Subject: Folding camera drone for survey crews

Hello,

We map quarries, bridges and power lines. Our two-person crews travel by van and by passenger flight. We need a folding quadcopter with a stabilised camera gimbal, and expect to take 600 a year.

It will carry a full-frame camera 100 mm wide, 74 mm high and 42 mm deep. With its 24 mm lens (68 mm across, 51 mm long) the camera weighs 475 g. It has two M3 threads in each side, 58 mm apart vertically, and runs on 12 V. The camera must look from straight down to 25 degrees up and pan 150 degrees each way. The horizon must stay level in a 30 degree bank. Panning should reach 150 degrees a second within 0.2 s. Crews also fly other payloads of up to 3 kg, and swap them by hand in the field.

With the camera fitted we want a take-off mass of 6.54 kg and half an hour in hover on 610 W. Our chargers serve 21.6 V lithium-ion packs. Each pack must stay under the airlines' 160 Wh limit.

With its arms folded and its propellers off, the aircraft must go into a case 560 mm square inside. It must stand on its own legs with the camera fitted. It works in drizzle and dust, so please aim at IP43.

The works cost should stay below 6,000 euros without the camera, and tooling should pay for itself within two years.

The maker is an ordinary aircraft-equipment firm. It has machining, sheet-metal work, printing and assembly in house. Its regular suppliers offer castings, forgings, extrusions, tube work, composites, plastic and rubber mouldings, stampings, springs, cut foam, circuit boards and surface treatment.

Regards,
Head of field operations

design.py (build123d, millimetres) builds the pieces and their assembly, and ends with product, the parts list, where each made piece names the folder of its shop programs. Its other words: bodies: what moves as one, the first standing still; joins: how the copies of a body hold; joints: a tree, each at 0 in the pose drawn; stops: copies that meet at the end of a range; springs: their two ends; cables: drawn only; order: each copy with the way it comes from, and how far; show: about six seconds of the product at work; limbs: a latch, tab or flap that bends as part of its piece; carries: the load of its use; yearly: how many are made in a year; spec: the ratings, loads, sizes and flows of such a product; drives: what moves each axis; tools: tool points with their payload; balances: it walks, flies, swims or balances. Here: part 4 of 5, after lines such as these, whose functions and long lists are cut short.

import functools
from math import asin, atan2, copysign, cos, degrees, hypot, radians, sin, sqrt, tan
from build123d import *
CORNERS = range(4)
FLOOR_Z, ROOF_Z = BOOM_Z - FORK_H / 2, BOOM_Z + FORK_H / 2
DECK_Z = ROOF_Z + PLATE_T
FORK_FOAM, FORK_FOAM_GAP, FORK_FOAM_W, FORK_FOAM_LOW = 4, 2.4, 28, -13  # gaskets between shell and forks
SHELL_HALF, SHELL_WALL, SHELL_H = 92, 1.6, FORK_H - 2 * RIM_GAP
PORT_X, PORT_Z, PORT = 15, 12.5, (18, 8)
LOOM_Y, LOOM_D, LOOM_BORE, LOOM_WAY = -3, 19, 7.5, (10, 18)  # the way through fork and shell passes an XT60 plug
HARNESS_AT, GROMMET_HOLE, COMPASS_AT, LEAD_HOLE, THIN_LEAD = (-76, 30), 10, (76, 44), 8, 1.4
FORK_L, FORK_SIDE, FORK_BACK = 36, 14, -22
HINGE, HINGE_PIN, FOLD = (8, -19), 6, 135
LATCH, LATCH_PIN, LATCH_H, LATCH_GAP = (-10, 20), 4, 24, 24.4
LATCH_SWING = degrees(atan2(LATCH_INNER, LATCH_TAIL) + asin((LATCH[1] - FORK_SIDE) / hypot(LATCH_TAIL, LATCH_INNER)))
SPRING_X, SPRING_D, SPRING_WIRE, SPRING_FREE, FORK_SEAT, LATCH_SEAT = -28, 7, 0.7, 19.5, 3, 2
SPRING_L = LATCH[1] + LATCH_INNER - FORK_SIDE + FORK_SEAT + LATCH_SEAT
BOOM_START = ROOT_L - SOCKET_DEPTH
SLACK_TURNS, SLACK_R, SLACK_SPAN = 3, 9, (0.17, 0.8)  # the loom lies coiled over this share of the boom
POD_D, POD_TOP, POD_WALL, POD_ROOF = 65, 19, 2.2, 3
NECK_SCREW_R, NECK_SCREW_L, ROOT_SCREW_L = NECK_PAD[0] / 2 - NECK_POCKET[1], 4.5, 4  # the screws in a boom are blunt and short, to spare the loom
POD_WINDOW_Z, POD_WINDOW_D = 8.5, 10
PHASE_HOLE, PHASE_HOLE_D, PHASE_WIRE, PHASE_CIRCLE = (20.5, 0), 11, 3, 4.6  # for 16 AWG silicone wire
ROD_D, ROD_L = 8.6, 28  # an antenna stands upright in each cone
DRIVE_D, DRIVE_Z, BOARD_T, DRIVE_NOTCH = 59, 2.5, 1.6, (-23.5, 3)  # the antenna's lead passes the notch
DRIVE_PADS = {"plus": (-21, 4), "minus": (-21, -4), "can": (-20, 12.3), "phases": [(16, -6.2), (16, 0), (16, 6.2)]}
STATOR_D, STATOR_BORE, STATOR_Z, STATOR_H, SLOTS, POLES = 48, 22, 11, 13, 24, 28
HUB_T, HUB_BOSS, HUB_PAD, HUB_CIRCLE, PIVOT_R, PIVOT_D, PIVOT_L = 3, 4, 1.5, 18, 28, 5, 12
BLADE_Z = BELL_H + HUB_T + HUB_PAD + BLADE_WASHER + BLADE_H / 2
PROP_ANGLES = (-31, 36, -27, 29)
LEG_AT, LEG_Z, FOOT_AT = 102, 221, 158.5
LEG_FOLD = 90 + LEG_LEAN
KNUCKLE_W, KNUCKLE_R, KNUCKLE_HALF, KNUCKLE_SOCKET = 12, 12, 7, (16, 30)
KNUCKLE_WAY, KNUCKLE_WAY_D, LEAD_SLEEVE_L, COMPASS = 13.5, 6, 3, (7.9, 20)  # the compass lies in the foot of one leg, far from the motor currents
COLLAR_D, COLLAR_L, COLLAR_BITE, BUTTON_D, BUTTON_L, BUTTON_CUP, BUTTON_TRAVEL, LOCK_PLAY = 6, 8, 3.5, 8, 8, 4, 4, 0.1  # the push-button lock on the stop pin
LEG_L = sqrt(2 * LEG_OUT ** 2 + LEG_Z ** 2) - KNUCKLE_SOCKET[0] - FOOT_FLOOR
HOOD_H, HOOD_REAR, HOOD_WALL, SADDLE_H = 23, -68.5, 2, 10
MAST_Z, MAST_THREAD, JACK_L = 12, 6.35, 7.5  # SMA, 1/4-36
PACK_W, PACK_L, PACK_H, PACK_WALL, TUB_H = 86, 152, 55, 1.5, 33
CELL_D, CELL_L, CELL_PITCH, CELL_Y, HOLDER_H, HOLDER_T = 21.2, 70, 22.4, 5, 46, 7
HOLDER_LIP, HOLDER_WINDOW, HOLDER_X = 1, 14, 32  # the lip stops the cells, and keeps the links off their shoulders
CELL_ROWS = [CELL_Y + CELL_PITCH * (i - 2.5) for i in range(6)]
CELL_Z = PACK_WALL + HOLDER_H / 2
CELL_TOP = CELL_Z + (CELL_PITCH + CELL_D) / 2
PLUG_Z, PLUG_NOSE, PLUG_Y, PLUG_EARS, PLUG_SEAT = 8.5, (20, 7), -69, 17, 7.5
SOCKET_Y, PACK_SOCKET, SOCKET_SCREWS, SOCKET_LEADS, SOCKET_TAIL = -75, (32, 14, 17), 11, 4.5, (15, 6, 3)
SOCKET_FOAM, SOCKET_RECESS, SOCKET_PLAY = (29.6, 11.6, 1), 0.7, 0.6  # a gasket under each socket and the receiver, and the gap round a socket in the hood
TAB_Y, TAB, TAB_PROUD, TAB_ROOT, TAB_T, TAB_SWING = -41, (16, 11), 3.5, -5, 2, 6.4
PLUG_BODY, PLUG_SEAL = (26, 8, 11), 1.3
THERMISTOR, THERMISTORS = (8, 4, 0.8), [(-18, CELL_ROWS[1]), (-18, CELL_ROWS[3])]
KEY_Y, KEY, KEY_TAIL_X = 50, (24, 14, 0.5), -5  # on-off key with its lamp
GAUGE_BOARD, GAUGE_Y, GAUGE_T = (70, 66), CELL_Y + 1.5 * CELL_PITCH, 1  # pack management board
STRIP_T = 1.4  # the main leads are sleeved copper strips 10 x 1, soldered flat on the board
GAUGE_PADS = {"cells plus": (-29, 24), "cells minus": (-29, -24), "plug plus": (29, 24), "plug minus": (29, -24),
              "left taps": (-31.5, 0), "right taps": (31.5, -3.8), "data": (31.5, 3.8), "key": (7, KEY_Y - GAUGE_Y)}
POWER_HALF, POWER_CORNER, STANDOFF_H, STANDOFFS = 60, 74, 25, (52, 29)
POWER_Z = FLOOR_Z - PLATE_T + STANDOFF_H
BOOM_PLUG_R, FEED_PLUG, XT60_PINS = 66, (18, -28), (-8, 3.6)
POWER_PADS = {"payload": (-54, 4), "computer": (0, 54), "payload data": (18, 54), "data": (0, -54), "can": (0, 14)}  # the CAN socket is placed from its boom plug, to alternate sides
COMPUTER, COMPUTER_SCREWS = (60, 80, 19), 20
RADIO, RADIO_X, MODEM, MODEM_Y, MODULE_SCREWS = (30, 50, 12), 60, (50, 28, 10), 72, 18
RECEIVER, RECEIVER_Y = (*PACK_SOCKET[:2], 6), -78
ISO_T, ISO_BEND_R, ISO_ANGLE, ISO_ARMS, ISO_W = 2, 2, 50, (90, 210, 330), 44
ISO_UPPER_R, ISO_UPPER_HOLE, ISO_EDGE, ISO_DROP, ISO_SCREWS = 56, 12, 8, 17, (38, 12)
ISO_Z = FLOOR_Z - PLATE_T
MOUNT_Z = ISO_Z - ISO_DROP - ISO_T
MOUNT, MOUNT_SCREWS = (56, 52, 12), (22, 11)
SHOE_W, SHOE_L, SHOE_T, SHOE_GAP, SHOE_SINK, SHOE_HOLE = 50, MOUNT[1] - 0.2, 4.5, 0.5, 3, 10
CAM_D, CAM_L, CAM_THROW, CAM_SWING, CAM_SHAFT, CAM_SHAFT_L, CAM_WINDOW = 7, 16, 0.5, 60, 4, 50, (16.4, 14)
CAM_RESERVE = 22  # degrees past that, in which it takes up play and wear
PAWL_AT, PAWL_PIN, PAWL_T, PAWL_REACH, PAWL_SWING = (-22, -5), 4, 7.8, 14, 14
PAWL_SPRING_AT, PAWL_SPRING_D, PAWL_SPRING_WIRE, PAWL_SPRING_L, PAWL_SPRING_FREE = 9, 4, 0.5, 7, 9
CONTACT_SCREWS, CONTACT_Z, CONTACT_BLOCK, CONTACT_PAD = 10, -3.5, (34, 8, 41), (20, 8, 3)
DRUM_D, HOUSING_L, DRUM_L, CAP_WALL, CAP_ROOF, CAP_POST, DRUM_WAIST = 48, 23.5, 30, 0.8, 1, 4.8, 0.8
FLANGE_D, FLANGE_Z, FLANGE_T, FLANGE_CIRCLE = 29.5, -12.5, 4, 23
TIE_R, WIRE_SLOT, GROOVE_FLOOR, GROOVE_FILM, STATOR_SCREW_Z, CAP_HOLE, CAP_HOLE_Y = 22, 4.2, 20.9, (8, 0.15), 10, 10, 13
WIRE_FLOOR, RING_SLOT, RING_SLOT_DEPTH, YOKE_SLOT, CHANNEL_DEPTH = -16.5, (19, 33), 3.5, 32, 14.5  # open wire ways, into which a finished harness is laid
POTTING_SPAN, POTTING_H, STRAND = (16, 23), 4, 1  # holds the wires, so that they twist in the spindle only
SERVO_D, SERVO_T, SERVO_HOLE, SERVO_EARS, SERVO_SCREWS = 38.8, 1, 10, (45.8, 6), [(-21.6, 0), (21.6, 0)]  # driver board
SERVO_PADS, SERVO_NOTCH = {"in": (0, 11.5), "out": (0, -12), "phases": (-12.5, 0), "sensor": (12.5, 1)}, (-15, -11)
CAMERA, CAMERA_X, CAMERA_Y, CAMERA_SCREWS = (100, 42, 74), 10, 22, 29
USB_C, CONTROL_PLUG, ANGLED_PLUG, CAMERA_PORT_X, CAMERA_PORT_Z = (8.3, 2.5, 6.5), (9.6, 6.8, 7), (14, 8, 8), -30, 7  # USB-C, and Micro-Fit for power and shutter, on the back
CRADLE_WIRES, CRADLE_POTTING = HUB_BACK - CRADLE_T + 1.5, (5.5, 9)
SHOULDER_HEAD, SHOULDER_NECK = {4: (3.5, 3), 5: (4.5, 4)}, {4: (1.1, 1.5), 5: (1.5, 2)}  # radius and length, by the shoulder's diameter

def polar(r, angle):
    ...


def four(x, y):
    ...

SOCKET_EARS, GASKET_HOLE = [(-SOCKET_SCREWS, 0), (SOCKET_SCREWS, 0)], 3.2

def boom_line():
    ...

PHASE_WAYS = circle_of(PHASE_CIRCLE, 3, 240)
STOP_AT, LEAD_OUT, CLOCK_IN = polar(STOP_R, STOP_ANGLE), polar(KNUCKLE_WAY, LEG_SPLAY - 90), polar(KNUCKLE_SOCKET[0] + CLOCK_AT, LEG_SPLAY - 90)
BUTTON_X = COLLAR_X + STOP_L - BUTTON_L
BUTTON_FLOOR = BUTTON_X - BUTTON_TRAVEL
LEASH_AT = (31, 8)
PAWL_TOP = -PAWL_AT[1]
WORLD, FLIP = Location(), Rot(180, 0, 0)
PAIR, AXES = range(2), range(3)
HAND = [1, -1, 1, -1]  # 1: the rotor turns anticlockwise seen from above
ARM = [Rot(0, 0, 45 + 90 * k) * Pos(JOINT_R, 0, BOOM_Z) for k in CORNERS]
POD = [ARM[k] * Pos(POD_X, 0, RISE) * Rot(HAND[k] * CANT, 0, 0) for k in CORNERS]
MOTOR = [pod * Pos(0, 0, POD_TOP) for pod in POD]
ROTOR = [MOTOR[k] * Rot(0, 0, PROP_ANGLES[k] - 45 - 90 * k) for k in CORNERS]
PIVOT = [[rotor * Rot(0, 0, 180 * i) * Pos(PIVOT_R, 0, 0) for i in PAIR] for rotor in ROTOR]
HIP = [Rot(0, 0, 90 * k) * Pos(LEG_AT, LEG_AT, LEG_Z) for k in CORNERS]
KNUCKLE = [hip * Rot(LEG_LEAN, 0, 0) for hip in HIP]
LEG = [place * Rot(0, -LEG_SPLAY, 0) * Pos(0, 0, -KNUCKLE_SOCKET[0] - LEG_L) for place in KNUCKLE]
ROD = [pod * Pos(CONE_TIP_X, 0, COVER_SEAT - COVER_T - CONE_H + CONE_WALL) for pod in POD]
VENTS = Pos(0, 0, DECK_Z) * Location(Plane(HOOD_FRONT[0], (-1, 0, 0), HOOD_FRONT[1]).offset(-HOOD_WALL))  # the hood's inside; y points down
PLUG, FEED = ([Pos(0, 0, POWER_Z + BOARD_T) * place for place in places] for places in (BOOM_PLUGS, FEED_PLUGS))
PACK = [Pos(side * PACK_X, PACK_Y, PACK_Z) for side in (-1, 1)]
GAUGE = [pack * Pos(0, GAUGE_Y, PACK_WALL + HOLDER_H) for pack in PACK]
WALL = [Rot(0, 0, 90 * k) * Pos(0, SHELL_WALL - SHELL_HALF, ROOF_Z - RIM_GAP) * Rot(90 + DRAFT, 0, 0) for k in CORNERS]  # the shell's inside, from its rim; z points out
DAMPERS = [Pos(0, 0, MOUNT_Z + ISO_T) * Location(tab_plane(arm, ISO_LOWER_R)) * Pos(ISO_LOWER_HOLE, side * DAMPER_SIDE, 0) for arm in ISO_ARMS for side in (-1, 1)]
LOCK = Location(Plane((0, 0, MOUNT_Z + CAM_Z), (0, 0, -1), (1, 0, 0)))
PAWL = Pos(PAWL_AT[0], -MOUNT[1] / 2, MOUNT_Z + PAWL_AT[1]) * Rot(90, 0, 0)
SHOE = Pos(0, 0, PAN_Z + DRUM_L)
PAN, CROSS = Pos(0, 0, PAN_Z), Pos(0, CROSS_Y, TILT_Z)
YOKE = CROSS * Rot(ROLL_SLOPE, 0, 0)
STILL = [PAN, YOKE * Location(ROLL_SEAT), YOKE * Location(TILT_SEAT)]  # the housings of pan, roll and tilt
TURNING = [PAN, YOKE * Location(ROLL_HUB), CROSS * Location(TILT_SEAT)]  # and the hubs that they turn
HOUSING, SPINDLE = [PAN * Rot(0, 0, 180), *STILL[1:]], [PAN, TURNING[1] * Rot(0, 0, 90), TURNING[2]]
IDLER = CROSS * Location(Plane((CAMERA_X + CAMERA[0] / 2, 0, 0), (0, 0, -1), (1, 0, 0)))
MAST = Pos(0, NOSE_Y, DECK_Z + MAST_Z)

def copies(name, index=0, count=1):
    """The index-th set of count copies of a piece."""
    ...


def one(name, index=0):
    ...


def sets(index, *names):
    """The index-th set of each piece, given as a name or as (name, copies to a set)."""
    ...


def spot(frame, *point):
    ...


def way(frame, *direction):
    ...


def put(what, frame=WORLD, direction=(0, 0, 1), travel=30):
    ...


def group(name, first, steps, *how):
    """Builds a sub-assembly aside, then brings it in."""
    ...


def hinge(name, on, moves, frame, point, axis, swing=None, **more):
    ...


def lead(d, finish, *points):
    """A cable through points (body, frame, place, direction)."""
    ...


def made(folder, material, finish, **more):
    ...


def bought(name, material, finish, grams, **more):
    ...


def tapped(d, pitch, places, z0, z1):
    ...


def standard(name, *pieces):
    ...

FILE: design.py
def shoulder(d, length, grams):
    return bought(f"shoulder screw {d} x {length}, M{d - 1}, 12.9", "alloy steel 12.9", "blackened steel", grams, threads=[{"male": True, "d": d - 1, "pitch": {4: 0.5, 5: 0.7}[d], "from": [0, 0, -SHOULDER_NECK[d][1]], "to": [0, 0, -d - 3]}])


PX, NX, PY, NY, PZ, NZ = (1, 0, 0), (-1, 0, 0), (0, 1, 0), (0, -1, 0), (0, 0, 1), (0, 0, -1)
AL, AL_STRONG, AL_SHEET, AL_CAST, NYLON = "aluminium 6061-T6", "aluminium 7075-T6", "aluminium 5052-H32", "aluminium A380", "PA6-GF30"
ANODISED, BLACK, GREY = "black anodised", "#1e1e1f plastic", "#363637 plastic"
OUTRUNNER = "frameless outrunner motor 48 x 13, 24 slots, 28 poles, 260 KV, 24 V, 30 A"
TORQUER = "frameless torque motor 40 x 8, bore 17, 0.1 N m"  # without its Hall board; the 12 V driver limits its peak
CAMERA_KIT = "full-frame camera, 61 megapixels, 12 V 5 W, with its 24 mm f/3.5 lens"
XT60 = "XT60 board socket with its plug, 60 A"

PIECES = {
    "Bottom plate": made("bottom_plate", AL, ANODISED), "Top plate": made("top_plate", AL, ANODISED),
    "Shell": made("shell", NYLON, BLACK), "Deck": made("deck", "PC-ABS", GREY), "Handle": made("handle", NYLON, BLACK),
    **{f"{place} gasket": made(f"{place.lower()}_gasket", "foam", "black rubber") for place in ("Rim", "Floor", "Fork", "Hatch", "Socket")},  # closed-cell EPDM, self-adhesive
    "Power board": made("power_board", "FR4", "green"), "Drive board": made("drive_board", "FR4", "green"),
    "Pack board": made("pack_board", "FR4", "green"), "Gimbal board": made("gimbal_board", "FR4", "green"),
    "Fork": made("fork", AL_STRONG, ANODISED), "Root": made("root", AL_STRONG, ANODISED), "Latch": made("latch", AL_STRONG, ANODISED),
    **{f"{use} spring": made(f"{use.lower()}_spring", "stainless steel 304", "stainless steel") for use in ("Latch", "Button", "Catch")},
    "Boom": made("boom", AL, "#303031 paint"), "Clockwise boom": made("clockwise_boom", AL, "#303031 paint"),
    "Pod": made("pod", NYLON, BLACK), "Pod cover": made("pod_cover", AL_CAST, "#1e1e1f paint"), "Pod cone": made("pod_cone", NYLON, BLACK), "Light lens": made("light_lens", "PC", "clear"),
    "Motor base": made("motor_base", AL, ANODISED), "Motor bell": made("motor_bell", AL_STRONG, ANODISED), "Motor shaft": made("motor_shaft", "stainless steel 303", "stainless steel"),
    "Hub": made("hub", AL_STRONG, ANODISED), "Hub link": made("hub_link", AL, ANODISED),
    "Blade": made("blade", NYLON, "#4a4948 plastic"), "Clockwise blade": made("clockwise_blade", NYLON, "#4a4948 plastic"),
    "Leg bracket": made("leg_bracket", AL, ANODISED), "Leg knuckle": made("leg_knuckle", AL, ANODISED), "Leg": made("leg", AL_STRONG, ANODISED), "Foot": made("foot", "rubber EPDM", "black rubber"),
    "Lock collar": made("lock_collar", "stainless steel 303", "stainless steel"), "Lock button": made("lock_button", AL_STRONG, ANODISED),
    "Pack tub": made("pack_tub", "PC-ABS V0", BLACK), "Pack lid": made("pack_lid", "PC-ABS V0", GREY, set=True), "Pack latch": made("pack_latch", "PC-ABS V0", "#f0e060 plastic"),
    "Isolator top": made("isolator_top", AL_SHEET, ANODISED), "Isolator bottom": made("isolator_bottom", AL_SHEET, ANODISED), "Damper": made("damper", "silicone", "black rubber"),
    "Mount": made("mount", AL, ANODISED), "Shoe": made("shoe", AL, ANODISED),
    "Lock lever": made("lock_lever", AL_STRONG, ANODISED), "Lock cam": made("lock_cam", "brass C360", "brass"), "Safety catch": made("safety_catch", AL, ANODISED),
    "Gimbal housing": made("gimbal_housing", AL, ANODISED), "Gimbal spindle": made("gimbal_spindle", AL_STRONG, ANODISED), "Gimbal cap": made("gimbal_cap", AL, ANODISED),
    "Pan ring": made("pan_ring", AL, ANODISED), "Pan arm": made("pan_arm", AL, ANODISED), "Arm cover": made("arm_cover", AL_SHEET, ANODISED),
    "Yoke": made("yoke", AL, ANODISED), "Yoke cover": made("yoke_cover", AL_SHEET, ANODISED),
    "Motor cradle": made("motor_cradle", AL, ANODISED), "Idler cradle": made("idler_cradle", AL, ANODISED), "Balance weight": made("balance_weight", "brass C360", "brass"),

    # Every screw that goes into metal gets thread-locker, which also seals it.
    **standard("ISO7380 M3x6", "Power board screw", "Module screw", "Socket screw", "Isolator screw"),
    **standard("ISO7380 M3x8", "Top screw", "Bottom screw", "Mount screw"), **standard("ISO7380 M3x10", "Motor screw"), **standard("ISO7380 M3x4", "Root screw"),
    **standard("ISO7380 M3x12", "Bracket screw"), **standard("ISO7380 M4x8", "Shaft screw"), **standard("ISO7089 M4", "Shaft washer"),
    **standard("ISO10642 M3x6", "Deck screw"), **standard("ISO4762 M3x8", "Hub screw"), **standard("ISO4762 M3x6", "Handle screw", "Camera screw"),
    **standard("ISO4762 M2.5x12", "Contact screw"), **standard("ISO4762 M2.5x6", "Flange screw"), **standard("ISO4026 M2.5x4", "Stator screw"),
    **standard("ISO4762 M2x35", "Tie screw"), **standard("ISO4762 M2x6", "Pad screw"), **standard("ISO4762 M2x5", "Cover screw"), **standard("ISO4762 M1.6x4", "Gimbal board screw"),
    **standard("TAPPING 2.9x9.5", "Shell screw"), **standard("TAPPING 2.2x13", "Pod cover screw"), **standard("TAPPING 2.2x6.5", "Plug screw", "Pack board screw"),
    **{name: bought("pan-head tapping screw ISO 7049 ST2.9 x 4.5, form F (blunt)", "case-hardened steel", "blackened steel", 0.42,
                    threads=[{"male": True, "d": 2.9, "pitch": -1.1, "from": [0, 0, 0], "to": [0, 0, -NECK_SCREW_L]}]) for name in ("Neck screw", "Keel screw")},
    "Top nut": {"bought": "CLINCH M3"}, "Bottom nut": {"bought": "CLINCH M3"}, "Standoff": {"bought": f"STANDOFF M3x{STANDOFF_H}"},
    "Hinge pin": {"bought": "ISO2338 6x45"}, "Latch pin": {"bought": "ISO2338 4x40"}, "Catch pin": {"bought": "ISO2338 5x35"}, "Leg pin": {"bought": "ISO2338 4x24"}, "Stop pin": {"bought": "ISO2338 3x30"},
    "Pan stop pin": {"bought": "ISO2338 3x10"}, "Tilt stop pin": {"bought": "ISO2338 3x10"}, "Key pin": {"bought": "ISO2338 3x8"}, "Lock shaft": {"bought": "ISO2338 4x50"},
    "Leg key": {"bought": "ISO2338 2x4"}, "Compass key": bought("parallel pin 2 x 4, brass", "brass", "brass", 0.1),
    **{f"{use} bearing {part}": {"bought": f"BEARING {size}"} for use, size in (("Motor", 688), ("Gimbal", 6803), ("Idler", 685)) for part in ("inner", "outer")},
    "Blade screw": shoulder(PIVOT_D, PIVOT_L, 4.3), "Idler screw": shoulder(5, 6, 3.4), "Catch screw": shoulder(4, 8, 1.9),
    "Hinge bush": bought("flanged plain bush 6 x 8 x 6, flange 12, oil-filled", "sintered bronze", "bronze", 1.3),
    "Blade washer": bought("ptfe washer M5, 5.3 x 12 x 0.5", "PTFE", "white plastic", 0.1),
    "Blade disc springs": bought("three disc springs 10 x 5.2 x 0.25, set alternately, free height 1.65, 52 N", "stainless spring steel", "stainless steel", 0.33),
    "Motor wave washer": bought("wave washer 8.6 x 10.5, free height 1, 15 N", "stainless spring steel", "stainless steel", 0.1),
    "Hinge disc spring": bought("three disc springs 12 x 6.2 x 0.6, set alternately, free height 2.85, 470 N", "spring steel", "blackened spring steel", 1.17),
    "Gimbal wave washer": bought("wave washer 17.2 x 19.8, free height 1, 20 N", "stainless spring steel", "stainless steel", 0.2),
    "Gimbal spacer": bought("shim ring 17 x 20 x 2", "stainless steel", "stainless steel", 1.3), "Hinge shim": bought("chamfered washer ISO 7090, 6.4 x 12 x 1.6, 300 HV", "steel", "zinc steel", 0.97),
    "Motor screw sleeve": bought("flanged compression limiter for M3, 5 x 3, flange 7.5", "aluminium", "aluminium", 0.17),
    "Circlip": bought("shaft circlip DIN 471 17 x 1, groove 16.2 x 1.1", "spring steel", "blackened spring steel", 0.833, flexible=True),
    "Grommet": bought("rubber grommet, bore 7, groove 10 x 1.5", "rubber", "black rubber", 0.68),
    "Compass grommet": bought("rubber grommet with a pierced skin, groove 8 x 1.5", "rubber", "black rubber", 0.52),
    "Phase seal": bought("wire seal for an 11 mm hole, three ways of 3, 3 mm panel", "silicone", "black rubber", 0.5),
    "Plug seal": bought("flat gasket of the battery plug, 1.3 thick", "silicone", "black rubber", 0.2),
    "Loom sleeve": bought("sponge rubber cable sleeve 19 x 7.5 x 36, slit along its length", "rubber EPDM", "black rubber", 3),
    "Lead sleeve": bought("rubber cable sleeve 6 x 1.4 x 3, slit along its length", "rubber EPDM", "black rubber", 0.1),
    "Shoe bush": bought("nylon cable bush 10 x 8.4 x 4.5", "PA6", "white plastic", 0.1), **{f"{use} potting": bought("neutral-cure silicone, one bead", "silicone", "black rubber", 0.1) for use in ("Wire", "Cradle")},
    "Vent mesh": bought("self-adhesive water-repellent vent mesh 36 x 5, openings 0.1", "PET", BLACK, 0.02), "Drain mesh": bought("self-adhesive vent mesh 10 round, openings 0.3", "PET", BLACK, 0.01),
    "Burst disc": bought("battery vent 20 round, a membrane on a self-adhesive polyester ring, IP67, which lifts off at 0.3 bar", "PET", GREY, 0.1),
    "Heat pad": bought("self-adhesive thermal gap pad 16 x 8 x 3, 3 W/mK, insulating", "silicone", "grey rubber", 1.1),
    "Groove film": bought("self-adhesive polyester tape 8 x 0.15", "PET", BLACK, 0.04, flexible=True),
    "Cap plug": bought("hole plug 10 mm, flat head 12.5, panel 1", "PA6", BLACK, 0.15, flexible=True),

    "Stator": bought(OUTRUNNER, "laminated silicon steel", "steel", 85), "Stator windings": bought(OUTRUNNER, "copper, varnished", "copper", 34),
    "Magnet ring": bought(OUTRUNNER, "steel ring with neodymium magnets", "blackened steel", 62),
    "Torquer stack": bought(TORQUER, "laminated silicon steel", "steel", 29.5), "Torquer windings": bought(TORQUER, "copper, potted", "copper", 30),
    "Torquer rotor": bought(TORQUER, "steel ring with neodymium magnets", "nickel", 22.4),
    "Encoder magnet": bought("ring magnet 23 x 17 x 2, six poles round its rim", "neodymium", "nickel", 2.8),  # its field dies away short of the compass
    "Flight computer": bought("flight controller and mission computer 5 V 12 W, with inertial sensors and barometer", "aluminium", ANODISED, 150, threads=tapped(3, 0.5, four(COMPUTER_SCREWS, COMPUTER_SCREWS), 0, 5)),
    "Radio": bought("radio module 2.4 GHz, 5 V 4 W", "aluminium", ANODISED, 45, threads=tapped(3, 0.5, [(0, -MODULE_SCREWS), (0, MODULE_SCREWS)], 0, 5)),
    "Modem": bought("cellular modem module with remote identification, 5 V 3 W", "aluminium", ANODISED, 25, threads=tapped(3, 0.5, [(-MODULE_SCREWS, 0), (MODULE_SCREWS, 0)], 0, 5)),
    "Satellite receiver": bought("dual-band satellite receiver module, 5 V 0.5 W", "aluminium", "steel", 8, threads=tapped(3, 0.5, SOCKET_EARS, SOCKET_RECESS, 5)),
    "Compass": bought("magnetometer probe 3.3 V, 3 axes, potted, 7.9 x 20, with a key hole", "PA6", BLACK, 1.5),
    "Satellite antenna": bought("helical satellite antenna, SMA plug 1/4-36", "PC", BLACK, 25, threads=tapped(MAST_THREAD, 0.706, [(0, 0)], 2.5, JACK_L + 0.5)),
    "Antenna jack": bought("angled SMA bulkhead jack 1/4-36 on a pigtail", "brass", "brass", 3.5, threads=[{"male": True, "d": MAST_THREAD, "pitch": 0.706, "from": [0, 0, -HOOD_WALL], "to": [0, 0, JACK_L]}]),
    "Antenna nut": bought("SMA panel nut 1/4-36", "brass", "brass", 0.4, threads=tapped(MAST_THREAD, 0.706, [(0, 0)], 0, 2)),
    "Dipole": bought("helical dipole antenna 2.4 GHz, 8.6 x 28, on a pigtail", "PC", BLACK, 3), "Cellular antenna": bought("helical cellular antenna, 8.6 x 28, on a pigtail", "PC", BLACK, 3),
    "USB socket": bought("USB-C panel socket, sealed", "PA6", BLACK, 4),
    "Boom plug": bought(XT60, "PA6", "yellow plastic", 8), "Feed plug": bought(XT60, "PA6", "yellow plastic", 8),
    "Boom fuse": bought("mini blade fuse 30 A, 32 V, in its board holder", "PA6", BLACK, 3),
    "Pack socket": bought("blade battery socket, 80 A, with signal contacts", "PA6", BLACK, 14, threads=tapped(3, 0.5, SOCKET_EARS, SOCKET_RECESS, 6)),
    "Pack plug": bought("blade battery plug, 80 A, with signal contacts", "PA6", BLACK, 10),
    "Pack key": bought("self-adhesive membrane key with lamp and flat tail, 4 ways at 1 mm, 30 V", "PET", BLACK, 0.3), "Thermistor": bought("film thermistor NTC 10k with leads", "PET", "yellow plastic", 0.05),
    "Cell": bought("lithium-ion cell 21700, 3.6 V 3.65 Ah", "steel", "#3b6fb0 plastic", 68), "Cell holder": bought("cell holder 2 x 6 for 21700, with end lips", "PC-ABS V0", BLACK, 14),
    "Link strip": bought("dimpled nickel cell link 2 x 2, 0.3 thick", "nickel", "nickel", 2.3), "End strip": bought("dimpled nickel cell link 1 x 2, 0.3 thick", "nickel", "nickel", 0.9),
    "Mount contacts": bought("payload connector, 40 sprung contacts, 8 A", "PA6", BLACK, 14), "Shoe contacts": bought("payload connector pad, 40 contacts, 8 A", "PA6", "brass", 1.5),
    "Inertial sensor": bought("inertial sensor module 3.3 V, 6 axes, SPI", "FR4", "green", 1),
    "Camera USB plug": bought("angled USB-C plug, four wires, with its 56k pull-up", "PA6", BLACK, 2), "Camera control plug": bought("Micro-Fit plug, 6 ways, with an angled boot", "PA6", BLACK, 1.5),
    "Camera": bought(CAMERA_KIT, "magnesium", "#232324 paint", 245,
                     threads=[{"male": False, "d": 3, "pitch": 0.5, "from": [side * CAMERA[0] / 2, 0, z], "to": [side * (CAMERA[0] / 2 - 5), 0, z]} for side in (-1, 1) for z in (-CAMERA_SCREWS, CAMERA_SCREWS)]),
    "Lens": bought(CAMERA_KIT, "aluminium", "#2a2a2b paint", 225), "Lens glass": bought(CAMERA_KIT, "glass", "clear", 5),
}

CORNER_NAMES = ("rear right", "rear left", "front left", "front right")
GIMBAL_BODIES = ("payload", "pan arm", "yoke", "camera")
GIMBAL_AXES = (("pan", [-170, 170]), ("roll", [-45, 45]), ("tilt", [-90, 30]))
BLADE_FOLD = (-85, 138)  # back until the trailing edge meets the bell, forward until the shank meets the hub screws


def boom_of(k):
    return one("Boom" if HAND[k] > 0 else "Clockwise boom", k // 2)


ANTENNAS = ("Dipole-1", "Cellular antenna-1", "Dipole-2", "Dipole-3")  # control link on the right booms; cellular and remote identification on the left


def blade_of(k, i):
    return one("Blade" if HAND[k] > 0 else "Clockwise blade", k // 2 * 2 + i)


def module_fixed(a):
    return sets(a, "Gimbal housing", ("Gimbal bearing outer", 2), "Torquer stack", "Torquer windings", "Stator screw", "Groove film", "Gimbal cap", "Gimbal board", ("Gimbal board screw", 2), ("Tie screw", 4))


def module_turning(a):
    return sets(a, "Gimbal spindle", ("Gimbal bearing inner", 2), "Gimbal wave washer", "Gimbal spacer", "Torquer rotor", "Circlip", "Encoder magnet", ("Flange screw", 3))


bodies = {
    "frame": ["Bottom plate-1"],
    "lock lever": sets(0, "Lock lever", "Lock shaft", "Lock cam"),
    "safety catch": ["Safety catch-1"],
    "payload": ["Shoe-1", "Shoe bush-1", "Shoe contacts-1", *copies("Pad screw", 0, 2), "Pan ring-1", "Pan stop pin-1", *module_fixed(0)],
    "pan arm": ["Pan arm-1", "Arm cover-1", *copies("Cover screw", 0, 2), "Pan stop pin-2", *sets(0, "Cap plug", "Wire potting"), *module_turning(0), *module_fixed(1)],
    "yoke": ["Yoke-1", "Yoke cover-1", *copies("Cover screw", 1, 2), *sets(1, "Cap plug", "Wire potting"), "Tilt stop pin-1", "Idler bearing outer-1", *module_turning(1), *module_fixed(2)],
    "camera": [*sets(0, "Camera", "Camera USB plug", "Camera control plug", "Lens", "Lens glass", "Motor cradle", "Idler cradle", "Balance weight", ("Camera screw", 4), "Inertial sensor", "Cradle potting", "Idler bearing inner", "Idler screw"),
               "Tilt stop pin-2", "Tilt stop pin-3", *module_turning(2)],
}
joins = [
    *[[nut, "Top plate-1", "press"] for nut in copies("Top nut", 0, 10)],
    *[[nut, "Bottom plate-1", "press"] for nut in sets(0, ("Bottom nut", 4), ("Standoff", 4))],
    *[[mesh, "Deck-1", "glue"] for mesh in copies("Vent mesh", 0, 2)], *[[gasket, "Top plate-1", "glue"] for gasket in copies("Socket gasket", 0, 3)],
    *[[part, "Power board-1", "solder"] for part in sets(0, ("Boom plug", 4), ("Feed plug", 2), ("Boom fuse", 4))],
    *[[damper, plate, "snap"] for damper in copies("Damper", 0, 6) for plate in ("Isolator top-1", "Isolator bottom-1")],
    ["Grommet-1", "Bottom plate-1", "snap"], ["Compass grommet-1", "Bottom plate-1", "snap"], ["Cap plug-1", "Gimbal cap-2", "snap"], ["Cap plug-2", "Gimbal cap-3", "snap"],
    *[[part, host, "press"] for part, host in (("Idler bearing outer-1", "Yoke-1"), ("Pan stop pin-1", "Pan ring-1"), ("Pan stop pin-2", "Pan arm-1"), ("Tilt stop pin-1", "Yoke-1"), ("Tilt stop pin-2", "Motor cradle-1"),
                                               ("Tilt stop pin-3", "Motor cradle-1"), ("Key pin-1", "Mount-1"), ("Lock lever-1", "Lock shaft-1"), ("Lock cam-1", "Lock shaft-1"),
                                               ("Lead sleeve-1", "Leg knuckle-1"), ("Camera USB plug-1", "Camera-1"), ("Camera control plug-1", "Camera-1"))],
    *[[part, host, "glue"] for part, host in (("Rim gasket-1", "Top plate-1"), ("Floor gasket-1", "Bottom plate-1"), ("Hatch gasket-1", "Deck-1"), ("Shoe bush-1", "Shoe-1"),
                                              ("USB socket-1", "Shell-1"), ("Drain mesh-1", "Bottom plate-1"), ("Compass key-1", "Compass-1"),
                                              ("Inertial sensor-1", "Motor cradle-1"), ("Balance weight-1", "Idler cradle-1"), ("Compass-1", "Leg-1"), ("Wire potting-1", "Pan arm-1"), ("Wire potting-2", "Yoke-1"), ("Cradle potting-1", "Motor cradle-1"))],
]
joints = [
    hinge("payload lock", "frame", "lock lever", LOCK, (0, 0, 0), PZ, [-CAM_RESERVE, CAM_SWING], holds_by=["Lock cam-1", "Shoe-1"]),
    hinge("safety catch", "frame", "safety catch", PAWL, (0, 0, 0), PZ, [0, PAWL_SWING]),
    {"name": "payload slide", "type": "slide", "on": "frame", "moves": "payload", "at": spot(SHOE, 0, 0, SHOE_T), "axis": NY, "range": [0, MOUNT[1]], "comes_out": True, "after": {"payload lock": CAM_SWING, "safety catch": PAWL_SWING}},
]
stops = [{"joint": joint, "at": end, "between": sets(0, *pair)} for joint, ends, pair in (
    ("payload lock", [-CAM_RESERVE], ("Lock cam", "Shoe")), ("payload lock", [CAM_SWING], ("Lock lever", "Isolator bottom")), ("safety catch", [0, PAWL_SWING], ("Safety catch", "Isolator bottom")),
    ("payload slide", [0], ("Shoe contacts", "Mount contacts"))) for end in ends]
springs = [{"copy": "Catch spring-1", "from": ["safety catch", spot(PAWL, PAWL_SPRING_AT, PAWL_TOP - PAWL_SPRING_L, PAWL_T / 2)], "to": ["frame", spot(PAWL, PAWL_SPRING_AT, PAWL_TOP, PAWL_T / 2)]}]
drives, limbs = [], []

for a, (axis, swing) in enumerate(GIMBAL_AXES):
    joints.append(hinge(axis, GIMBAL_BODIES[a], GIMBAL_BODIES[a + 1], STILL[a], (0, 0, 0), PZ, swing))
    drives.append({"joint": axis, "by": sets(a, "Torquer stack", "Torquer rotor"), "rated": 0.1, "peak": 0.24, "speed": 180})
    joins += [*[[part, one("Gimbal housing", a), "press"] for part in copies("Gimbal bearing outer", a, 2)], *[[part, one("Gimbal housing", a), "glue"] for part in sets(a, "Torquer stack", "Groove film")],
              *[[part, one("Gimbal spindle", a), "glue"] for part in sets(a, ("Gimbal bearing inner", 2), "Torquer rotor", "Encoder magnet")], [one("Circlip", a), one("Gimbal spindle", a), "snap"]]

for k, corner in enumerate(CORNER_NAMES):
    boom, rotor, leg, catch, lock = (f"{corner} {part}" for part in ("boom", "rotor", "leg", "latch", "leg lock"))
    bodies[boom] = [boom_of(k), ANTENNAS[k], *sets(k, "Root", ("Hinge bush", 2), "Catch pin", "Root screw", "Pod", ("Neck screw", 2), "Keel screw", "Phase seal", "Drive board", "Pod cover", "Light lens", ("Pod cover screw", 2),
                                                   "Pod cone", ("Heat pad", 2), "Motor base", ("Motor screw sleeve", 4), ("Motor screw", 4), "Stator", "Stator windings", ("Motor bearing outer", 2))]
    bodies[rotor] = sets(k, "Motor bell", ("Motor bearing inner", 2), "Motor wave washer", "Magnet ring", "Motor shaft", "Shaft washer", "Shaft screw", "Hub", ("Hub screw", 4), "Hub link", ("Blade screw", 2), ("Blade washer", 4), ("Blade disc springs", 2))
    bodies[leg], bodies[catch], bodies[lock] = sets(k, "Leg knuckle", "Leg", "Leg key", "Foot") + ["Compass-1", "Compass key-1", "Lead sleeve-1"] * (k == 0), copies("Latch", k), sets(k, "Stop pin", "Lock collar", "Lock button")
    # A boom folds with its latch pressed and the propellers turned crosswise, after the boom ahead of it has swung clear.
    crosswise = {f"{CORNER_NAMES[c % 4]} rotor": HAND[c % 4] * ((90 * c + 45 - PROP_ANGLES[c % 4]) % 180 - 90) for c in (k, k - 1)}
    joints += [
        hinge(catch, "frame", catch, ARM[k], (*LATCH, 0), PZ, [0, round(LATCH_SWING, 1)]),
        hinge(boom, "frame", boom, ARM[k], (*HINGE, 0), NZ, [0, FOLD], holds_by=sets(k, "Latch", "Catch pin"), after={catch: 18, f"{CORNER_NAMES[k - 1]} latch": 18, f"{CORNER_NAMES[k - 1]} boom": 80, **crosswise}),
        hinge(rotor, boom, rotor, MOTOR[k], (0, 0, 0), (0, 0, HAND[k])),
        hinge(leg, "frame", leg, HIP[k], (0, 0, 0), NX, [0, round(LEG_FOLD, 1)], holds_by=sets(k, "Lock collar", "Leg knuckle"), after={lock: BUTTON_TRAVEL}, lifted=True),
        {"name": lock, "type": "slide", "on": "frame", "moves": lock, "at": spot(HIP[k], BUTTON_X, *STOP_AT), "axis": way(HIP[k], *NX), "range": [0, BUTTON_TRAVEL]},
    ]
    for i in PAIR:
        blade = f"{corner} blade {i + 1}"
        bodies[blade] = [blade_of(k, i)]
        joints.append(hinge(blade, rotor, blade, PIVOT[k][i], (0, 0, BLADE_Z), (0, 0, HAND[k]), list(BLADE_FOLD), holds_by=[one("Blade washer", 4 * k + 2 * i), blade_of(k, i)]))
    drives.append({"joint": rotor, "by": sets(k, "Stator", "Magnet ring"), "rated": 0.6, "peak": 1.1, "speed": 27000})
    springs += [{"copy": one("Latch spring", k), "from": ["frame", spot(ARM[k], SPRING_X, FORK_SIDE - FORK_SEAT, 0)], "to": [catch, spot(ARM[k], SPRING_X, FORK_SIDE - FORK_SEAT + SPRING_L, 0)]},
                {"copy": one("Button spring", k), "from": ["frame", spot(HIP[k], BUTTON_FLOOR, *STOP_AT)], "to": [lock, spot(HIP[k], BUTTON_X + BUTTON_CUP, *STOP_AT)]}]
    stops += [{"joint": joint, "at": end, "between": sets(k, *pair)} for joint, ends, pair in (
        (boom, (0, FOLD), ("Root", "Fork")), (catch, [0], ("Latch", "Catch pin")), (catch, [round(LATCH_SWING, 1)], ("Latch", "Fork")), (leg, (0, round(LEG_FOLD, 1)), ("Leg knuckle", "Stop pin")),
        (lock, [0], ("Lock collar", "Leg knuckle")), (lock, [BUTTON_TRAVEL], ("Lock button", "Leg bracket"))) for end in ends]
    joins += [[part, host, how] for parts, host, how in (
        (sets(k, "Hinge pin", "Latch pin", "Loom sleeve"), one("Fork", k), "press"), (sets(k, ("Hinge bush", 2), "Catch pin"), one("Root", k), "press"), (sets(k, "Root", "Pod"), boom_of(k), "glue"),
        (copies("Fork gasket", k), one("Fork", k), "glue"), (copies("Motor screw sleeve", k, 4), one("Pod", k), "press"), (sets(k, "Lock collar", "Lock button"), one("Stop pin", k), "press"),
        (sets(k, "Light lens", "Pod cone", ("Heat pad", 2)), one("Pod cover", k), "glue"), ([ANTENNAS[k]], one("Pod cone", k), "glue"), (copies("Leg key", k), one("Leg knuckle", k), "glue"),
        (copies("Motor bearing outer", k, 2), one("Motor base", k), "press"), (copies("Stator", k), one("Motor base", k), "glue"),
        (copies("Motor bell", k), one("Motor shaft", k), "press"), (copies("Motor bearing inner", k, 2), one("Motor shaft", k), "glue"), (copies("Phase seal", k), one("Pod", k), "snap"), (copies("Magnet ring", k), one("Motor bell", k), "glue"),
        (copies("Leg pin", k), one("Leg bracket", k), "press"), (sets(k, "Leg knuckle", "Foot"), one("Leg", k), "glue")) for part in parts]

for p, side in enumerate(("left", "right")):
    pack, tab, cells = f"{side} pack", f"{side} pack latch", copies("Cell", p, 12)
    bodies[pack] = sets(p, "Pack tub", "Pack lid", "Pack latch", "Pack key", "Burst disc", "Pack plug", "Plug seal", ("Plug screw", 2), ("Cell", 12), ("Thermistor", 2), ("Cell holder", 2), ("Link strip", 5), ("End strip", 2), "Pack board", ("Pack board screw", 4))
    limbs.append({"name": tab, "of": one("Pack latch", p), "box": [[-TAB[0], TAB_Y - TAB[1], -2 * TAB_T], [TAB[0], TAB_ROOT, 2 * TAB_PROUD]], "at": spot(PACK[p], 0, TAB_ROOT, PACK_H - TAB_T / 2), "axis": PX, "range": [0, TAB_SWING]})
    joints.append({"name": pack, "type": "slide", "on": "frame", "moves": pack, "at": spot(PACK[p], 0, 0, 0), "axis": PY, "range": [0, PACK_L], "comes_out": True, "after": {tab: TAB_SWING}})
    stops.append({"joint": pack, "at": 0, "between": sets(p, "Pack plug", "Pack socket")})
    joins += [[*sets(p, "Pack lid", "Pack latch"), "stake"], [*sets(p, "Pack lid", "Pack tub"), "weld"]]  # by ultrasound; a worn pack is changed whole
    joins += [[holder, one("Pack tub", p), "glue"] for holder in copies("Cell holder", p, 2)] + [[part, one("Pack lid", p), "glue"] for part in sets(p, "Pack key", "Burst disc")]
    joins += [[film, cells[2 * CELL_ROWS.index(y) + 1], "glue"] for film, (x, y) in zip(copies("Thermistor", p, 2), THERMISTORS)]
    joins += [[strip, cell, "weld"] for i, strip in enumerate(copies("Link strip", p, 5)) for cell in cells[2 * i:2 * i + 4]]
    joins += [[strip, cell, "weld"] for strip, pair in zip(copies("End strip", p, 2), (cells[:2], cells[-2:])) for cell in pair]


def motor_steps(k):
    motor = MOTOR[k]
    (low_outer, high_outer), (low_inner, high_inner) = copies("Motor bearing outer", k, 2), copies("Motor bearing inner", k, 2)
    return [put([low_outer, low_inner], motor, NZ), put([high_outer, high_inner], motor), put(sets(k, "Stator", "Stator windings"), motor), put(one("Motor wave washer", k), motor),
            *group(f"bell {k + 1}", one("Motor bell", k), [put(one("Motor shaft", k), motor, PZ, 45), put(one("Magnet ring", k), motor, NZ)], motor, PZ, 45),
            put(one("Shaft washer", k), motor, NZ), put(one("Shaft screw", k), motor, NZ)]


def arm_steps(k):
    """The loom is drawn in from the root, soldered to the drive board with the phase leads, and plugged to the antenna's pigtail before the cover goes on. Its plugs pass the fork, whose slit sleeve closes round it."""
    arm, pod = ARM[k], POD[k]
    upper_bush, lower_bush = copies("Hinge bush", k, 2)
    pod_steps = [put(one("Phase seal", k), pod), put(copies("Motor screw sleeve", k, 4), pod, NZ), *group(f"motor {k + 1}", one("Motor base", k), motor_steps(k), pod), put(copies("Motor screw", k, 4), pod, NZ, 40)]
    cover_steps = [put(one("Light lens", k), pod, NZ), *group(f"cone {k + 1}", one("Pod cone", k), [put(ANTENNAS[k], pod, PZ, 35)], pod, NZ), put(copies("Heat pad", k, 2), pod)]
    boom_steps = [put(upper_bush), put(lower_bush, arm, NZ), put(one("Catch pin", k), arm, PZ, 40), put(boom_of(k), arm, PX, 60), put(one("Root screw", k), arm, NY),
                  *group(f"pod {k + 1}", one("Pod", k), pod_steps, arm, PX, 60), put(copies("Neck screw", k, 2), pod, PY), put(one("Keel screw", k), pod, NZ), put(one("Drive board", k), pod, NZ),
                  *group(f"cover {k + 1}", one("Pod cover", k), cover_steps, pod, NZ), put(copies("Pod cover screw", k, 2), pod, NZ),
                  put(one("Hinge disc spring", k)), put(one("Hinge shim", k))]
    return [*group(f"boom {k + 1}", one("Root", k), boom_steps, arm, PX), put(one("Hinge pin", k), arm, PZ, 50), put(one("Loom sleeve", k), arm, NX, 40), put(one("Fork gasket", k), arm, NX),
            put(one("Latch spring", k), arm, PY), put(one("Latch", k), arm, PY), put(one("Latch pin", k), arm, PZ, 50)]


def leg_steps(k):
    compass = [put("Compass-1", LEG[0], NZ), put(["Compass key-1", "Lead sleeve-1"], LEG[0], NY, 10)] * (k == 0)
    strut = [put(one("Leg", k), LEG[k], NZ), put(one("Leg key", k), LEG[k], NY, 10), *compass, put(one("Foot", k), LEG[k], NZ)]
    return [*group(f"strut {k + 1}", one("Leg knuckle", k), strut, HIP[k], NZ), put(one("Leg pin", k), HIP[k], PX),
            *group(f"lock {k + 1}", one("Stop pin", k), [put(one("Lock collar", k), HIP[k], NX)], HIP[k], NX, 40), put(one("Button spring", k), HIP[k], PX), put(one("Lock button", k), HIP[k], PX)]


def propeller_steps(k):
    """A propeller is built on the bench from two blades of like weight, and balanced there."""
    washers = copies("Blade washer", k, 4)
    stack_up = [put(what, ROTOR[k]) for what in (washers[0::2], [blade_of(k, i) for i in PAIR], washers[1::2], one("Hub link", k), copies("Blade disc springs", k, 2), copies("Blade screw", k, 2))]
    return [*group(f"propeller {k + 1}", one("Hub", k), stack_up, ROTOR[k]), put(copies("Hub screw", k, 4), ROTOR[k])]


def pack_steps(p):
    links, (left, right) = copies("Link strip", p, 5), copies("Cell holder", p, 2)
    block = [put(copies("Cell", p, 12), WORLD, PX, 80), put(right, WORLD, PX), put(links[0::2], WORLD, PX), put(links[1::2] + copies("End strip", p, 2), WORLD, NX),
             put(copies("Thermistor", p, 2)), put(one("Pack board", p)), put(copies("Pack board screw", p, 4))]
    return [{"group": f"plug {p + 1}", "steps": [{"put": [one("Pack plug", p)]}, put(one("Plug seal", p), WORLD, NY)]}, {"put": [f"@plug {p + 1}"], "path": [[0, 14, 0], [0, 0, 40]]},
            put(copies("Plug screw", p, 2), WORLD, PZ, 40), *group(f"cells {p + 1}", left, block, WORLD, PZ, 50),
            *group(f"lid {p + 1}", one("Pack lid", p), [put(one("Pack latch", p)), put(sets(p, "Pack key", "Burst disc"))])]


def module_steps(a):
    """A gimbal module without its cap."""
    still = STILL[a]
    (front_outer, rear_outer), (front_inner, rear_inner) = copies("Gimbal bearing outer", a, 2), copies("Gimbal bearing inner", a, 2)
    return [put([front_outer, front_inner], still, NZ), put([rear_outer, rear_inner], still), put(sets(a, "Torquer stack", "Torquer windings"), still), put(one("Stator screw", a), HOUSING[a], NY),
            put(one("Gimbal spindle", a), still, NZ, 40), *[put(part, still) for part in sets(a, "Gimbal wave washer", "Gimbal spacer", "Torquer rotor", "Circlip", "Encoder magnet", "Gimbal board")],
            put(copies("Gimbal board screw", a, 2), still)]


def module_on_link(a):
    """All plugs lie on top of the board, and are mated before the cap goes on."""
    still = STILL[a]
    return [*group(f"{GIMBAL_AXES[a][0]} module", one("Gimbal housing", a), module_steps(a), still), put(one("Groove film", a), HOUSING[a], PY, 6), put(one("Gimbal cap", a), still),
            *[put(one("Cap plug", a - 1), still)] * (a > 0)]


def potting(a):
    return {"put": [one("Wire potting", a)], "in_place": "poured"}


pan_steps = [put("Pan stop pin-1"), *module_on_link(0), *group("shoe", "Shoe-1", [put("Shoe bush-1"), put("Shoe contacts-1"), put(copies("Pad screw", 0, 2))]), put(copies("Tie screw", 0, 4), PAN, PZ, 45)]
pan_arm_steps = [put("Pan stop pin-2"), *group("pan drum", "Pan ring-1", pan_steps), put(copies("Flange screw", 0, 3), PAN, NZ), *module_on_link(1), put(copies("Tie screw", 1, 4), STILL[1], PZ, 45),
                 potting(0), put("Arm cover-1", STILL[1], PZ, 10), put(copies("Cover screw", 0, 2), WORLD, PY, 8)]
cradle_steps = [put(["Tilt stop pin-2", "Tilt stop pin-3"], WORLD, NX), put("Inertial sensor-1", WORLD, PX)]
gimbal_steps = [put("Tilt stop pin-1", STILL[2]), *module_on_link(2), put(copies("Tie screw", 2, 4), STILL[2], PZ, 45), *group("cradle", "Motor cradle-1", cradle_steps, WORLD, PX), put(copies("Flange screw", 2, 3), WORLD, PX),
                {"put": ["Cradle potting-1"], "in_place": "poured"},
                *group("pan arm", "Pan arm-1", pan_arm_steps, STILL[1], PZ, 15), put(copies("Flange screw", 1, 3), STILL[1], NZ), potting(1),
                put("Yoke cover-1", YOKE, NZ), put(copies("Cover screw", 1, 2), YOKE, NZ), put(["Idler bearing outer-1", "Idler bearing inner-1"], IDLER),
                *group("pot", "Idler cradle-1", [put("Balance weight-1", IDLER, NZ)], IDLER, NZ), put("Idler screw-1", IDLER),
                put(sets(0, "Camera", "Lens", "Lens glass"), WORLD, NY, 80), put(copies("Camera screw", 0, 2), WORLD, NX, 8), put(copies("Camera screw", 1, 2), WORLD, PX, 8),
                put(["Camera USB plug-1", "Camera control plug-1"], WORLD, PY, 10)]
dovetail_steps = [put("Key pin-1"), put("Lock cam-1"), *group("lever", "Lock shaft-1", [put("Lock lever-1", WORLD, NX)], WORLD, NX, 50), put("Mount contacts-1", WORLD, PY), put(copies("Contact screw", 0, 2), WORLD, PY)]
mount_steps = [*group("dovetail", "Mount-1", dovetail_steps, WORLD, NZ), put(copies("Mount screw", 0, 4))]

order = [
    {"put": ["Bottom plate-1"]}, put(copies("Standoff", 0, 4), WORLD, NZ), put(copies("Bottom nut", 0, 4)), put(["Grommet-1", "Compass grommet-1"]), put(["Floor gasket-1", "Drain mesh-1"]),
    put(["Flight computer-1", "Radio-1", "Modem-1"]), put(copies("Module screw", 0, 8), WORLD, NZ),
    *group("power board", "Power board-1", [put(sets(0, ("Boom plug", 4), ("Feed plug", 2), ("Boom fuse", 4)))]), put(copies("Power board screw", 0, 4)),
    *group("shell", "Shell-1", [put("USB socket-1", WALL[0], NZ)], WORLD, PZ, 50), put(copies("Shell screw", 0, 8), WORLD, NZ),
    *[step for k in CORNERS for step in group(f"arm {k + 1}", one("Fork", k), arm_steps(k), ARM[k], PZ, 50)], put(copies("Bottom screw", 0, 8), WORLD, NZ),
    *[step for k in CORNERS for step in group(f"leg {k + 1}", one("Leg bracket", k), leg_steps(k), WORLD, NZ)], put(copies("Bracket screw", 0, 8), WORLD, NZ, 15),
    *group("roof", "Top plate-1", [put(copies("Top nut", 0, 10), WORLD, NZ), put(copies("Socket gasket", 0, 3)), put(sets(0, ("Pack socket", 2), "Satellite receiver")),
                                   put(copies("Socket screw", 0, 6), WORLD, NZ), put("Rim gasket-1", WORLD, NZ)]), put(copies("Top screw", 0, 16)), put(copies("Shell screw", 1, 8)),
    *group("deck", "Deck-1", [put("Antenna jack-1", WORLD, NZ), put("Antenna nut-1"), put("Hatch gasket-1", WORLD, NZ), put(copies("Vent mesh", 0, 2), VENTS, NZ, 5)]), put(copies("Deck screw", 0, 6)), put("Satellite antenna-1"),
    put("Isolator top-1", WORLD, NZ), put(copies("Isolator screw", 0, 4), WORLD, NZ), *group("mount", "Isolator bottom-1", mount_steps, WORLD, NZ),
    *[put(one("Damper", i), place, NZ) for i, place in enumerate(DAMPERS)],
    *group("payload", "Yoke-1", gimbal_steps, WORLD, NY, 120), *group("catch", "Safety catch-1", [put("Catch spring-1")], WORLD, NZ, 25), put("Catch screw-1", PAWL, PZ, 20),
    *[step for p in PAIR for step in group(f"pack {p + 1}", one("Pack tub", p), pack_steps(p), WORLD, PY, PACK_L + 20)],
    {"put": ["Handle-1"], "path": [[0, 1, 0], [0, 0, 70]]}, put(copies("Handle screw", 0, 4), WORLD, PZ, 40),
    *[step for k in CORNERS for step in propeller_steps(k)],
]

# Rails:
#   VBAT 21.6 V (25.2 full), 36 A in hover, 120 A peak: two packs of 60 A, each through its own board's fuses and switches, 10 mm2 copper strips, its plug and socket, two 10 AWG leads and an XT60 on the power board.
#   12 V 5 A: a converter on the power board with a fuse before and behind it, payload harness, dovetail contacts, then two 24 AWG strands a pole to the three gimbal boards and the camera, which take 4.6 A at most.
#   5 V 5 A: a second fuse and converter, then the flight computer, which feeds radio, modem, satellite receiver, compass and USB socket.
# Each rotor motor, 30 A peak: three phase leads from the drive board in its pod, which measures and limits the current. It takes VBAT through a 30 A fuse on the power board and two 14 AWG leads, and its commands by a CAN pair with RUN and a return, all in one braided sleeve.
#   Two step-down stages make its 12 V and 3.3 V. It loses 2 W in hover, which two pads pass to the pod's die-cast cover in the rotor's wash.
# Each gimbal motor, 1.4 A peak: three phases from the board under its cap, which also reads its encoder magnet. The tilt board feeds and reads the inertial sensor, and works the camera's shutter.
# The payload has a CAN bus of its own, and a USB pair that runs from the flight computer through all three hollow spindles to the camera. The tilt board's step-down stage gives that plug its 5 V VBUS.
# A coaxial lead runs in each loom to the upright antenna in the pod's cone: the radio's two on the right, the modem's two on the left.
# The key on a pack's lid wakes its board. That precharges the bus through 50 ohms while every load is held off, closes its switches, and then gives ON to both converters, whose 5 V give RUN to the drives.
#   ON and the pack's data leave through optocouplers, so that nothing bypasses the switches in its minus lead.
# The kill switch is on the hand controller: radio, flight computer, CAN, and the drives shut their gates; they do so too when commands stop. There are no brakes or fans.
RED, DARK, THIN = "red rubber", "black rubber", "grey plastic"
HARNESS = (RED, RED, DARK, DARK, THIN, THIN)
POWER_TOP = POWER_Z + BOARD_T
cables = []


def slack(k, y, z):
    """Loose turns inside the boom, which pay out the 45 mm that its folding asks."""
    line, quarters, (first, last), points = boom_line(), 4 * SLACK_TURNS, SLACK_SPAN, []
    for i in range(quarters + 1):
        share, angle, swell = first + (last - first) * i / quarters, degrees(atan2(z, y)) + 90 * i, min(1, i / 2, (quarters - i) / 2)
        across, r = Plane(line @ share, PY, line % share), hypot(y, z) + swell * (SLACK_R - hypot(y, z))
        heading = across.from_local_coords((*polar(swell * radians(90) * r, angle + 90), line.length * (last - first) / quarters)) - across.origin
        points.append((f"{CORNER_NAMES[k]} boom", ARM[k], tuple(across.from_local_coords(polar(r, angle))), tuple(heading)))
    return points


def through_boom(k, y, z):
    """One strand of a loom, from the shell to the pod's window."""
    boom = f"{CORNER_NAMES[k]} boom"
    return [*[("frame", ARM[k], (x, LOOM_Y + y, z), PX) for x in (-FORK_L - FORK_FOAM - 1, 0)], (boom, ARM[k], (BOOM_START, y, z), PX), *slack(k, y, z), (boom, POD[k], (-POD_D / 2 - 2, y, POD_WINDOW_Z + z), PX)]


COAX_Z = FLOOR_Z + 5
COAX_STARTS = ([((RADIO_X + 2, RADIO[1] / 2, COAX_Z), PY)], [((-MODEM[0] / 2, MODEM_Y, COAX_Z), NX)],
               [((-MODEM[0] / 2, MODEM_Y - 10, COAX_Z), NX), ((-42, 45, COAX_Z), NY), ((-42, -35, COAX_Z), NY)], [((RADIO_X + 2, -RADIO[1] / 2, COAX_Z), NY)])

for k, corner in enumerate(CORNER_NAMES):
    boom = f"{corner} boom"
    cables.append(lead(THIN_LEAD, DARK, *[("frame", WORLD, *point) for point in COAX_STARTS[k]], *through_boom(k, 0, -2.9), (boom, POD[k], (DRIVE_NOTCH[0] + 0.5, 0, -0.5), (0.2, 0, -1)), (boom, ROD[k], (-ROD_D / 2, 0, ROD_L - 2), PX)))
    for d, finish, pad, y, z, start in ((3, RED, "plus", 1.8, -1, (16, 3.6, 4)), (3, DARK, "minus", -1.8, -1, (16, -3.6, 4)), (2, THIN, "can", 0, 2, (POWER_PADS["can"][0], HAND[k] * POWER_PADS["can"][1], 1))):
        cables.append(lead(d, finish, ("frame", PLUG[k], start, PX), *through_boom(k, y, z), (boom, POD[k], (*DRIVE_PADS[pad], DRIVE_Z + BOARD_T), (2, y / 2, -1.5))))
    for pad, (x, y) in zip(DRIVE_PADS["phases"], PHASE_WAYS):
        cables.append(lead(PHASE_WIRE, DARK, (boom, POD[k], (*pad, DRIVE_Z + BOARD_T), (PHASE_HOLE[0] + x - pad[0], y - pad[1], 5)), *[(boom, MOTOR[k], (PHASE_HOLE[0] + x, y, z), PZ) for z in (-POD_ROOF, STATOR_Z - 2.5)]))

for p, side in enumerate(("left", "right")):
    pack, gauge, gap, inward, top = f"{side} pack", GAUGE[p], CELL_L / 2 + 3, 1 - 2 * p, GAUGE_T + 1
    for pole, finish in ((1, RED), (-1, DARK)):
        x = PACK[p].position.X + pole * SOCKET_LEADS
        cables.append(lead(4.2, finish, ("frame", WORLD, (x, SOCKET_Y, DECK_Z - SOCKET_TAIL[2]), NZ), ("frame", WORLD, (x + 12 * inward, SOCKET_Y + 3 - 2 * pole * inward, POWER_TOP + 3), (inward, 0.4, 0)),
                           ("frame", FEED[p], (16, pole * XT60_PINS[1], 4), NX)))
    for pad, row, finish in (("cells minus", 0, DARK), ("cells plus", -1, RED)):
        x, y = GAUGE_PADS[pad]
        cables.append(lead(STRIP_T, finish, (pack, PACK[p], (-gap + 1, CELL_ROWS[row], CELL_Z + 15), (-0.2, -row - 0.5, 1)), (pack, gauge, (-gap, y - 10 * (row + 1), -2), (0, row + 1, 1)), (pack, gauge, (x, y, top), PX)))
    for pad, z, finish in (("plug plus", -3, RED), ("plug minus", 3, DARK)):
        x, y = GAUGE_PADS[pad]
        cables.append(lead(STRIP_T, finish, (pack, PACK[p], (PLUG_BODY[0] / 2, PLUG_Y + z / 2, PLUG_Z + 4), (1, 0, 0.7)), (pack, PACK[p], (gap, PLUG_Y + 14, CELL_Z + 2 * z), PY),
                           (pack, gauge, (gap, y - 10, -2), (0, 1, 1)), (pack, gauge, (x, y, top), NX)))
    for i in range(5):  # a tap from each link strip
        out, y = (-1) ** i, CELL_ROWS[i] + CELL_PITCH / 2
        x, v = GAUGE_PADS["right taps" if out > 0 else "left taps"]
        toward = 1 if y < GAUGE_Y + v else -1
        cables.append(lead(0.8, THIN, (pack, PACK[p], (out * (gap - 1.3), y, CELL_Z + 14), (0.3 * out, toward, 0.5)), (pack, gauge, (out * gap, v - 4 * toward, top - 1), (0, toward, 0.3)),
                           (pack, gauge, (x + 3 * out, v + i / 2 - 1, top + 0.5), (-out, 0, 0))))
    for i, (x, y) in enumerate(THERMISTORS):
        u, v = GAUGE_PADS["left taps"]
        cables.append(lead(0.8, THIN, (pack, PACK[p], (x, y + (1 - 2 * i) * THERMISTOR[1] / 2, CELL_TOP + 0.5), (0, 1 - 2 * i, 0)), (pack, PACK[p], (-HOLDER_X, 10 * i - 12, PACK_WALL + HOLDER_H + 1.5), NX),
                           (pack, gauge, (-gap - 0.5, v - 8, 3), PY), (pack, gauge, (u - 3, v - 2 - i, top + 0.5), PX)))
    cables += [
        lead(0.5, THIN, (pack, PACK[p], (KEY_TAIL_X, KEY_Y, PACK_H - KEY[2]), NZ), (pack, gauge, (*GAUGE_PADS["key"], top + 0.5), PX)),
        lead(1.5, THIN, (pack, gauge, (*GAUGE_PADS["data"], top + 0.5), PX), (pack, gauge, (gap + 1, -10, -10), (0, -1, -0.6)), (pack, PACK[p], (gap, PLUG_Y + 14, CELL_Z), NY), (pack, PACK[p], (8, PLUG_Y + 2, PLUG_Z + 5), (-1, 0, -0.7))),
        lead(1.5, THIN, ("frame", WORLD, (PACK[p].position.X, SOCKET_Y, DECK_Z - SOCKET_TAIL[2]), NZ), ("frame", WORLD, (PACK[p].position.X / 2, SOCKET_Y + 8, POWER_TOP + 10), (inward, 0.3, 0)), ("frame", WORLD, (*POWER_PADS["data"], POWER_TOP + 4), NZ)),
    ]

tail_y, tail_z = MOUNT[1] / 2 + CONTACT_BLOCK[1] / 2, MOUNT_Z - CONTACT_BLOCK[2] + 6
compass_leg = f"{CORNER_NAMES[0]} leg"
cables += [
    lead(6, DARK, ("frame", WORLD, (*POWER_PADS["payload"], POWER_TOP + 3), (-1, 1, 0)), ("frame", WORLD, (*HARNESS_AT, FLOOR_Z + 3), NZ), ("frame", WORLD, (*HARNESS_AT, ISO_Z - 26), NZ),
         ("frame", WORLD, (-50, tail_y, tail_z - 4), PX), ("frame", WORLD, (-CONTACT_BLOCK[0] / 2, tail_y, tail_z), PX)),
    lead(1.5, "steel", ("frame", WORLD, (*ISO_SCREWS, ISO_Z - ISO_T - 1), (1, 0, -0.3)), ("frame", WORLD, (52, 12, ISO_Z - 12), NZ), ("frame", WORLD, (*LEASH_AT, MOUNT_Z + ISO_T), (-1, 0, -0.5))),  # leash
    lead(3, DARK, ("frame", WORLD, (*POWER_PADS["computer"], POWER_TOP + 1.5), PY), ("frame", WORLD, (0, 70, POWER_Z - 1), (0, 0, -1)), ("frame", WORLD, (0, COMPUTER[1] / 2, FLOOR_Z + 14), NY)),
    lead(2.5, THIN, ("frame", WORLD, (*POWER_PADS["payload data"], POWER_TOP + 1.5), PY), ("frame", WORLD, (20, 69, POWER_Z - 1), NZ), ("frame", WORLD, (20, COMPUTER[1] / 2, FLOOR_Z + 14), NY)),
    lead(2, THIN, ("frame", WORLD, (COMPUTER[0] / 2, 0, FLOOR_Z + 7), PX), ("frame", WORLD, (RADIO_X - RADIO[0] / 2, 0, FLOOR_Z + 7), PX)),
    lead(2, THIN, ("frame", WORLD, (12, COMPUTER[1] / 2, FLOOR_Z + 6), PY), ("frame", WORLD, (12, MODEM_Y - MODEM[1] / 2, FLOOR_Z + 6), PY)),
    lead(2.5, THIN, ("frame", WALL[0], (PORT_X, PORT_Z - SHELL_H, -6), NZ), ("frame", WORLD, (3, -COMPUTER[1] / 2, FLOOR_Z + 8), PY)),
    lead(2, THIN, ("frame", WORLD, (0, RECEIVER_Y, DECK_Z + SOCKET_RECESS), NZ), ("frame", WORLD, (-3, RECEIVER_Y + 14, FLOOR_Z + 15), (0, 1, -0.4)), ("frame", WORLD, (-3, -COMPUTER[1] / 2, FLOOR_Z + 13), PY)),
    lead(THIN_LEAD, DARK, ("frame", MAST, (0, 3, -7), PY), ("frame", MAST, (12, 7.5, -8), PX), ("frame", MAST, (25.5, 14, -7.5), PY), ("frame", WORLD, (RECEIVER[0] / 2, RECEIVER_Y + 3, DECK_Z + 3), NX)),
    lead(THIN_LEAD, DARK, (compass_leg, LEG[0], (0, 0, COMPASS[1]), PZ), (compass_leg, LEG[0], (0, 0, LEG_L - 3), PZ),
         *[(compass_leg, KNUCKLE[0], (LEAD_OUT[0], y - KNUCKLE_HALF, LEAD_OUT[1]), NY) for y in (LEAD_SLEEVE_L, -1)],
         ("frame", WORLD, (COMPASS_AT[0] + 12, COMPASS_AT[1] + 20, LEG_Z - 12), (-1, -1.5, 0)), *[("frame", WORLD, (*COMPASS_AT, z), PZ) for z in (ISO_Z - 3, FLOOR_Z + 2)],
         ("frame", WORLD, (COMPUTER[0] / 2, COMPUTER[1] / 2 - 4, FLOOR_Z + 10), NX)),
]


SERVO_TOP, SOCKET_HALF = HOUSING_L + SERVO_T + 1, 4


def down_spindle(a):
    """From a module's board into its hollow spindle, where the strands twist."""
    still, turning = GIMBAL_BODIES[a], GIMBAL_BODIES[a + 1]
    return [(still, STILL[a], (0, SERVO_PADS["out"][1] + SOCKET_HALF, SERVO_TOP + 0.5), PY), (still, STILL[a], (0, -1, HOUSING_L - 3), NZ), (turning, TURNING[a], (0, 0, FLANGE_Z + 4), NZ)]


def along_hub(a):
    return [(GIMBAL_BODIES[a + 1], TURNING[a], (0, y, WIRE_FLOOR + POTTING_H / 2), PY) for y in (7, POTTING_SPAN[1])]


def into_housing(a):
    """Along the ring's slot and the housing's groove to its board."""
    body, groove = GIMBAL_BODIES[a], GROOVE_FLOOR + 1.15 * STRAND
    return [(body, STILL[a], (0, groove + 5, 1.2 * STRAND - RING_SLOT_DEPTH), NY), *[(body, STILL[a], (0, groove, z), PZ) for z in (2.5, HOUSING_L - 1.5)],
            (body, STILL[a], (0, SERVO_PADS["in"][1] + SOCKET_HALF, SERVO_TOP + 0.5), NY)]


def to_camera(port):
    """Under the inertial sensor, out through the cradle's notch, and round the camera's corner."""
    corner = CAMERA_Y + CAMERA[1] / 2
    return [*down_spindle(2)[1:], *[("camera", TURNING[2], (0, y, CRADLE_WIRES), PY) for y in (CRADLE_POTTING[0], corner - 8)], ("camera", port, (-ANGLED_PLUG[0] / 2, 0, ANGLED_PLUG[2] / 2 + 1), PX)]


sensor_socket = ("yoke", STILL[2], (SERVO_PADS["sensor"][0] - SOCKET_HALF, SERVO_PADS["sensor"][1], SERVO_TOP + 0.5), NX)
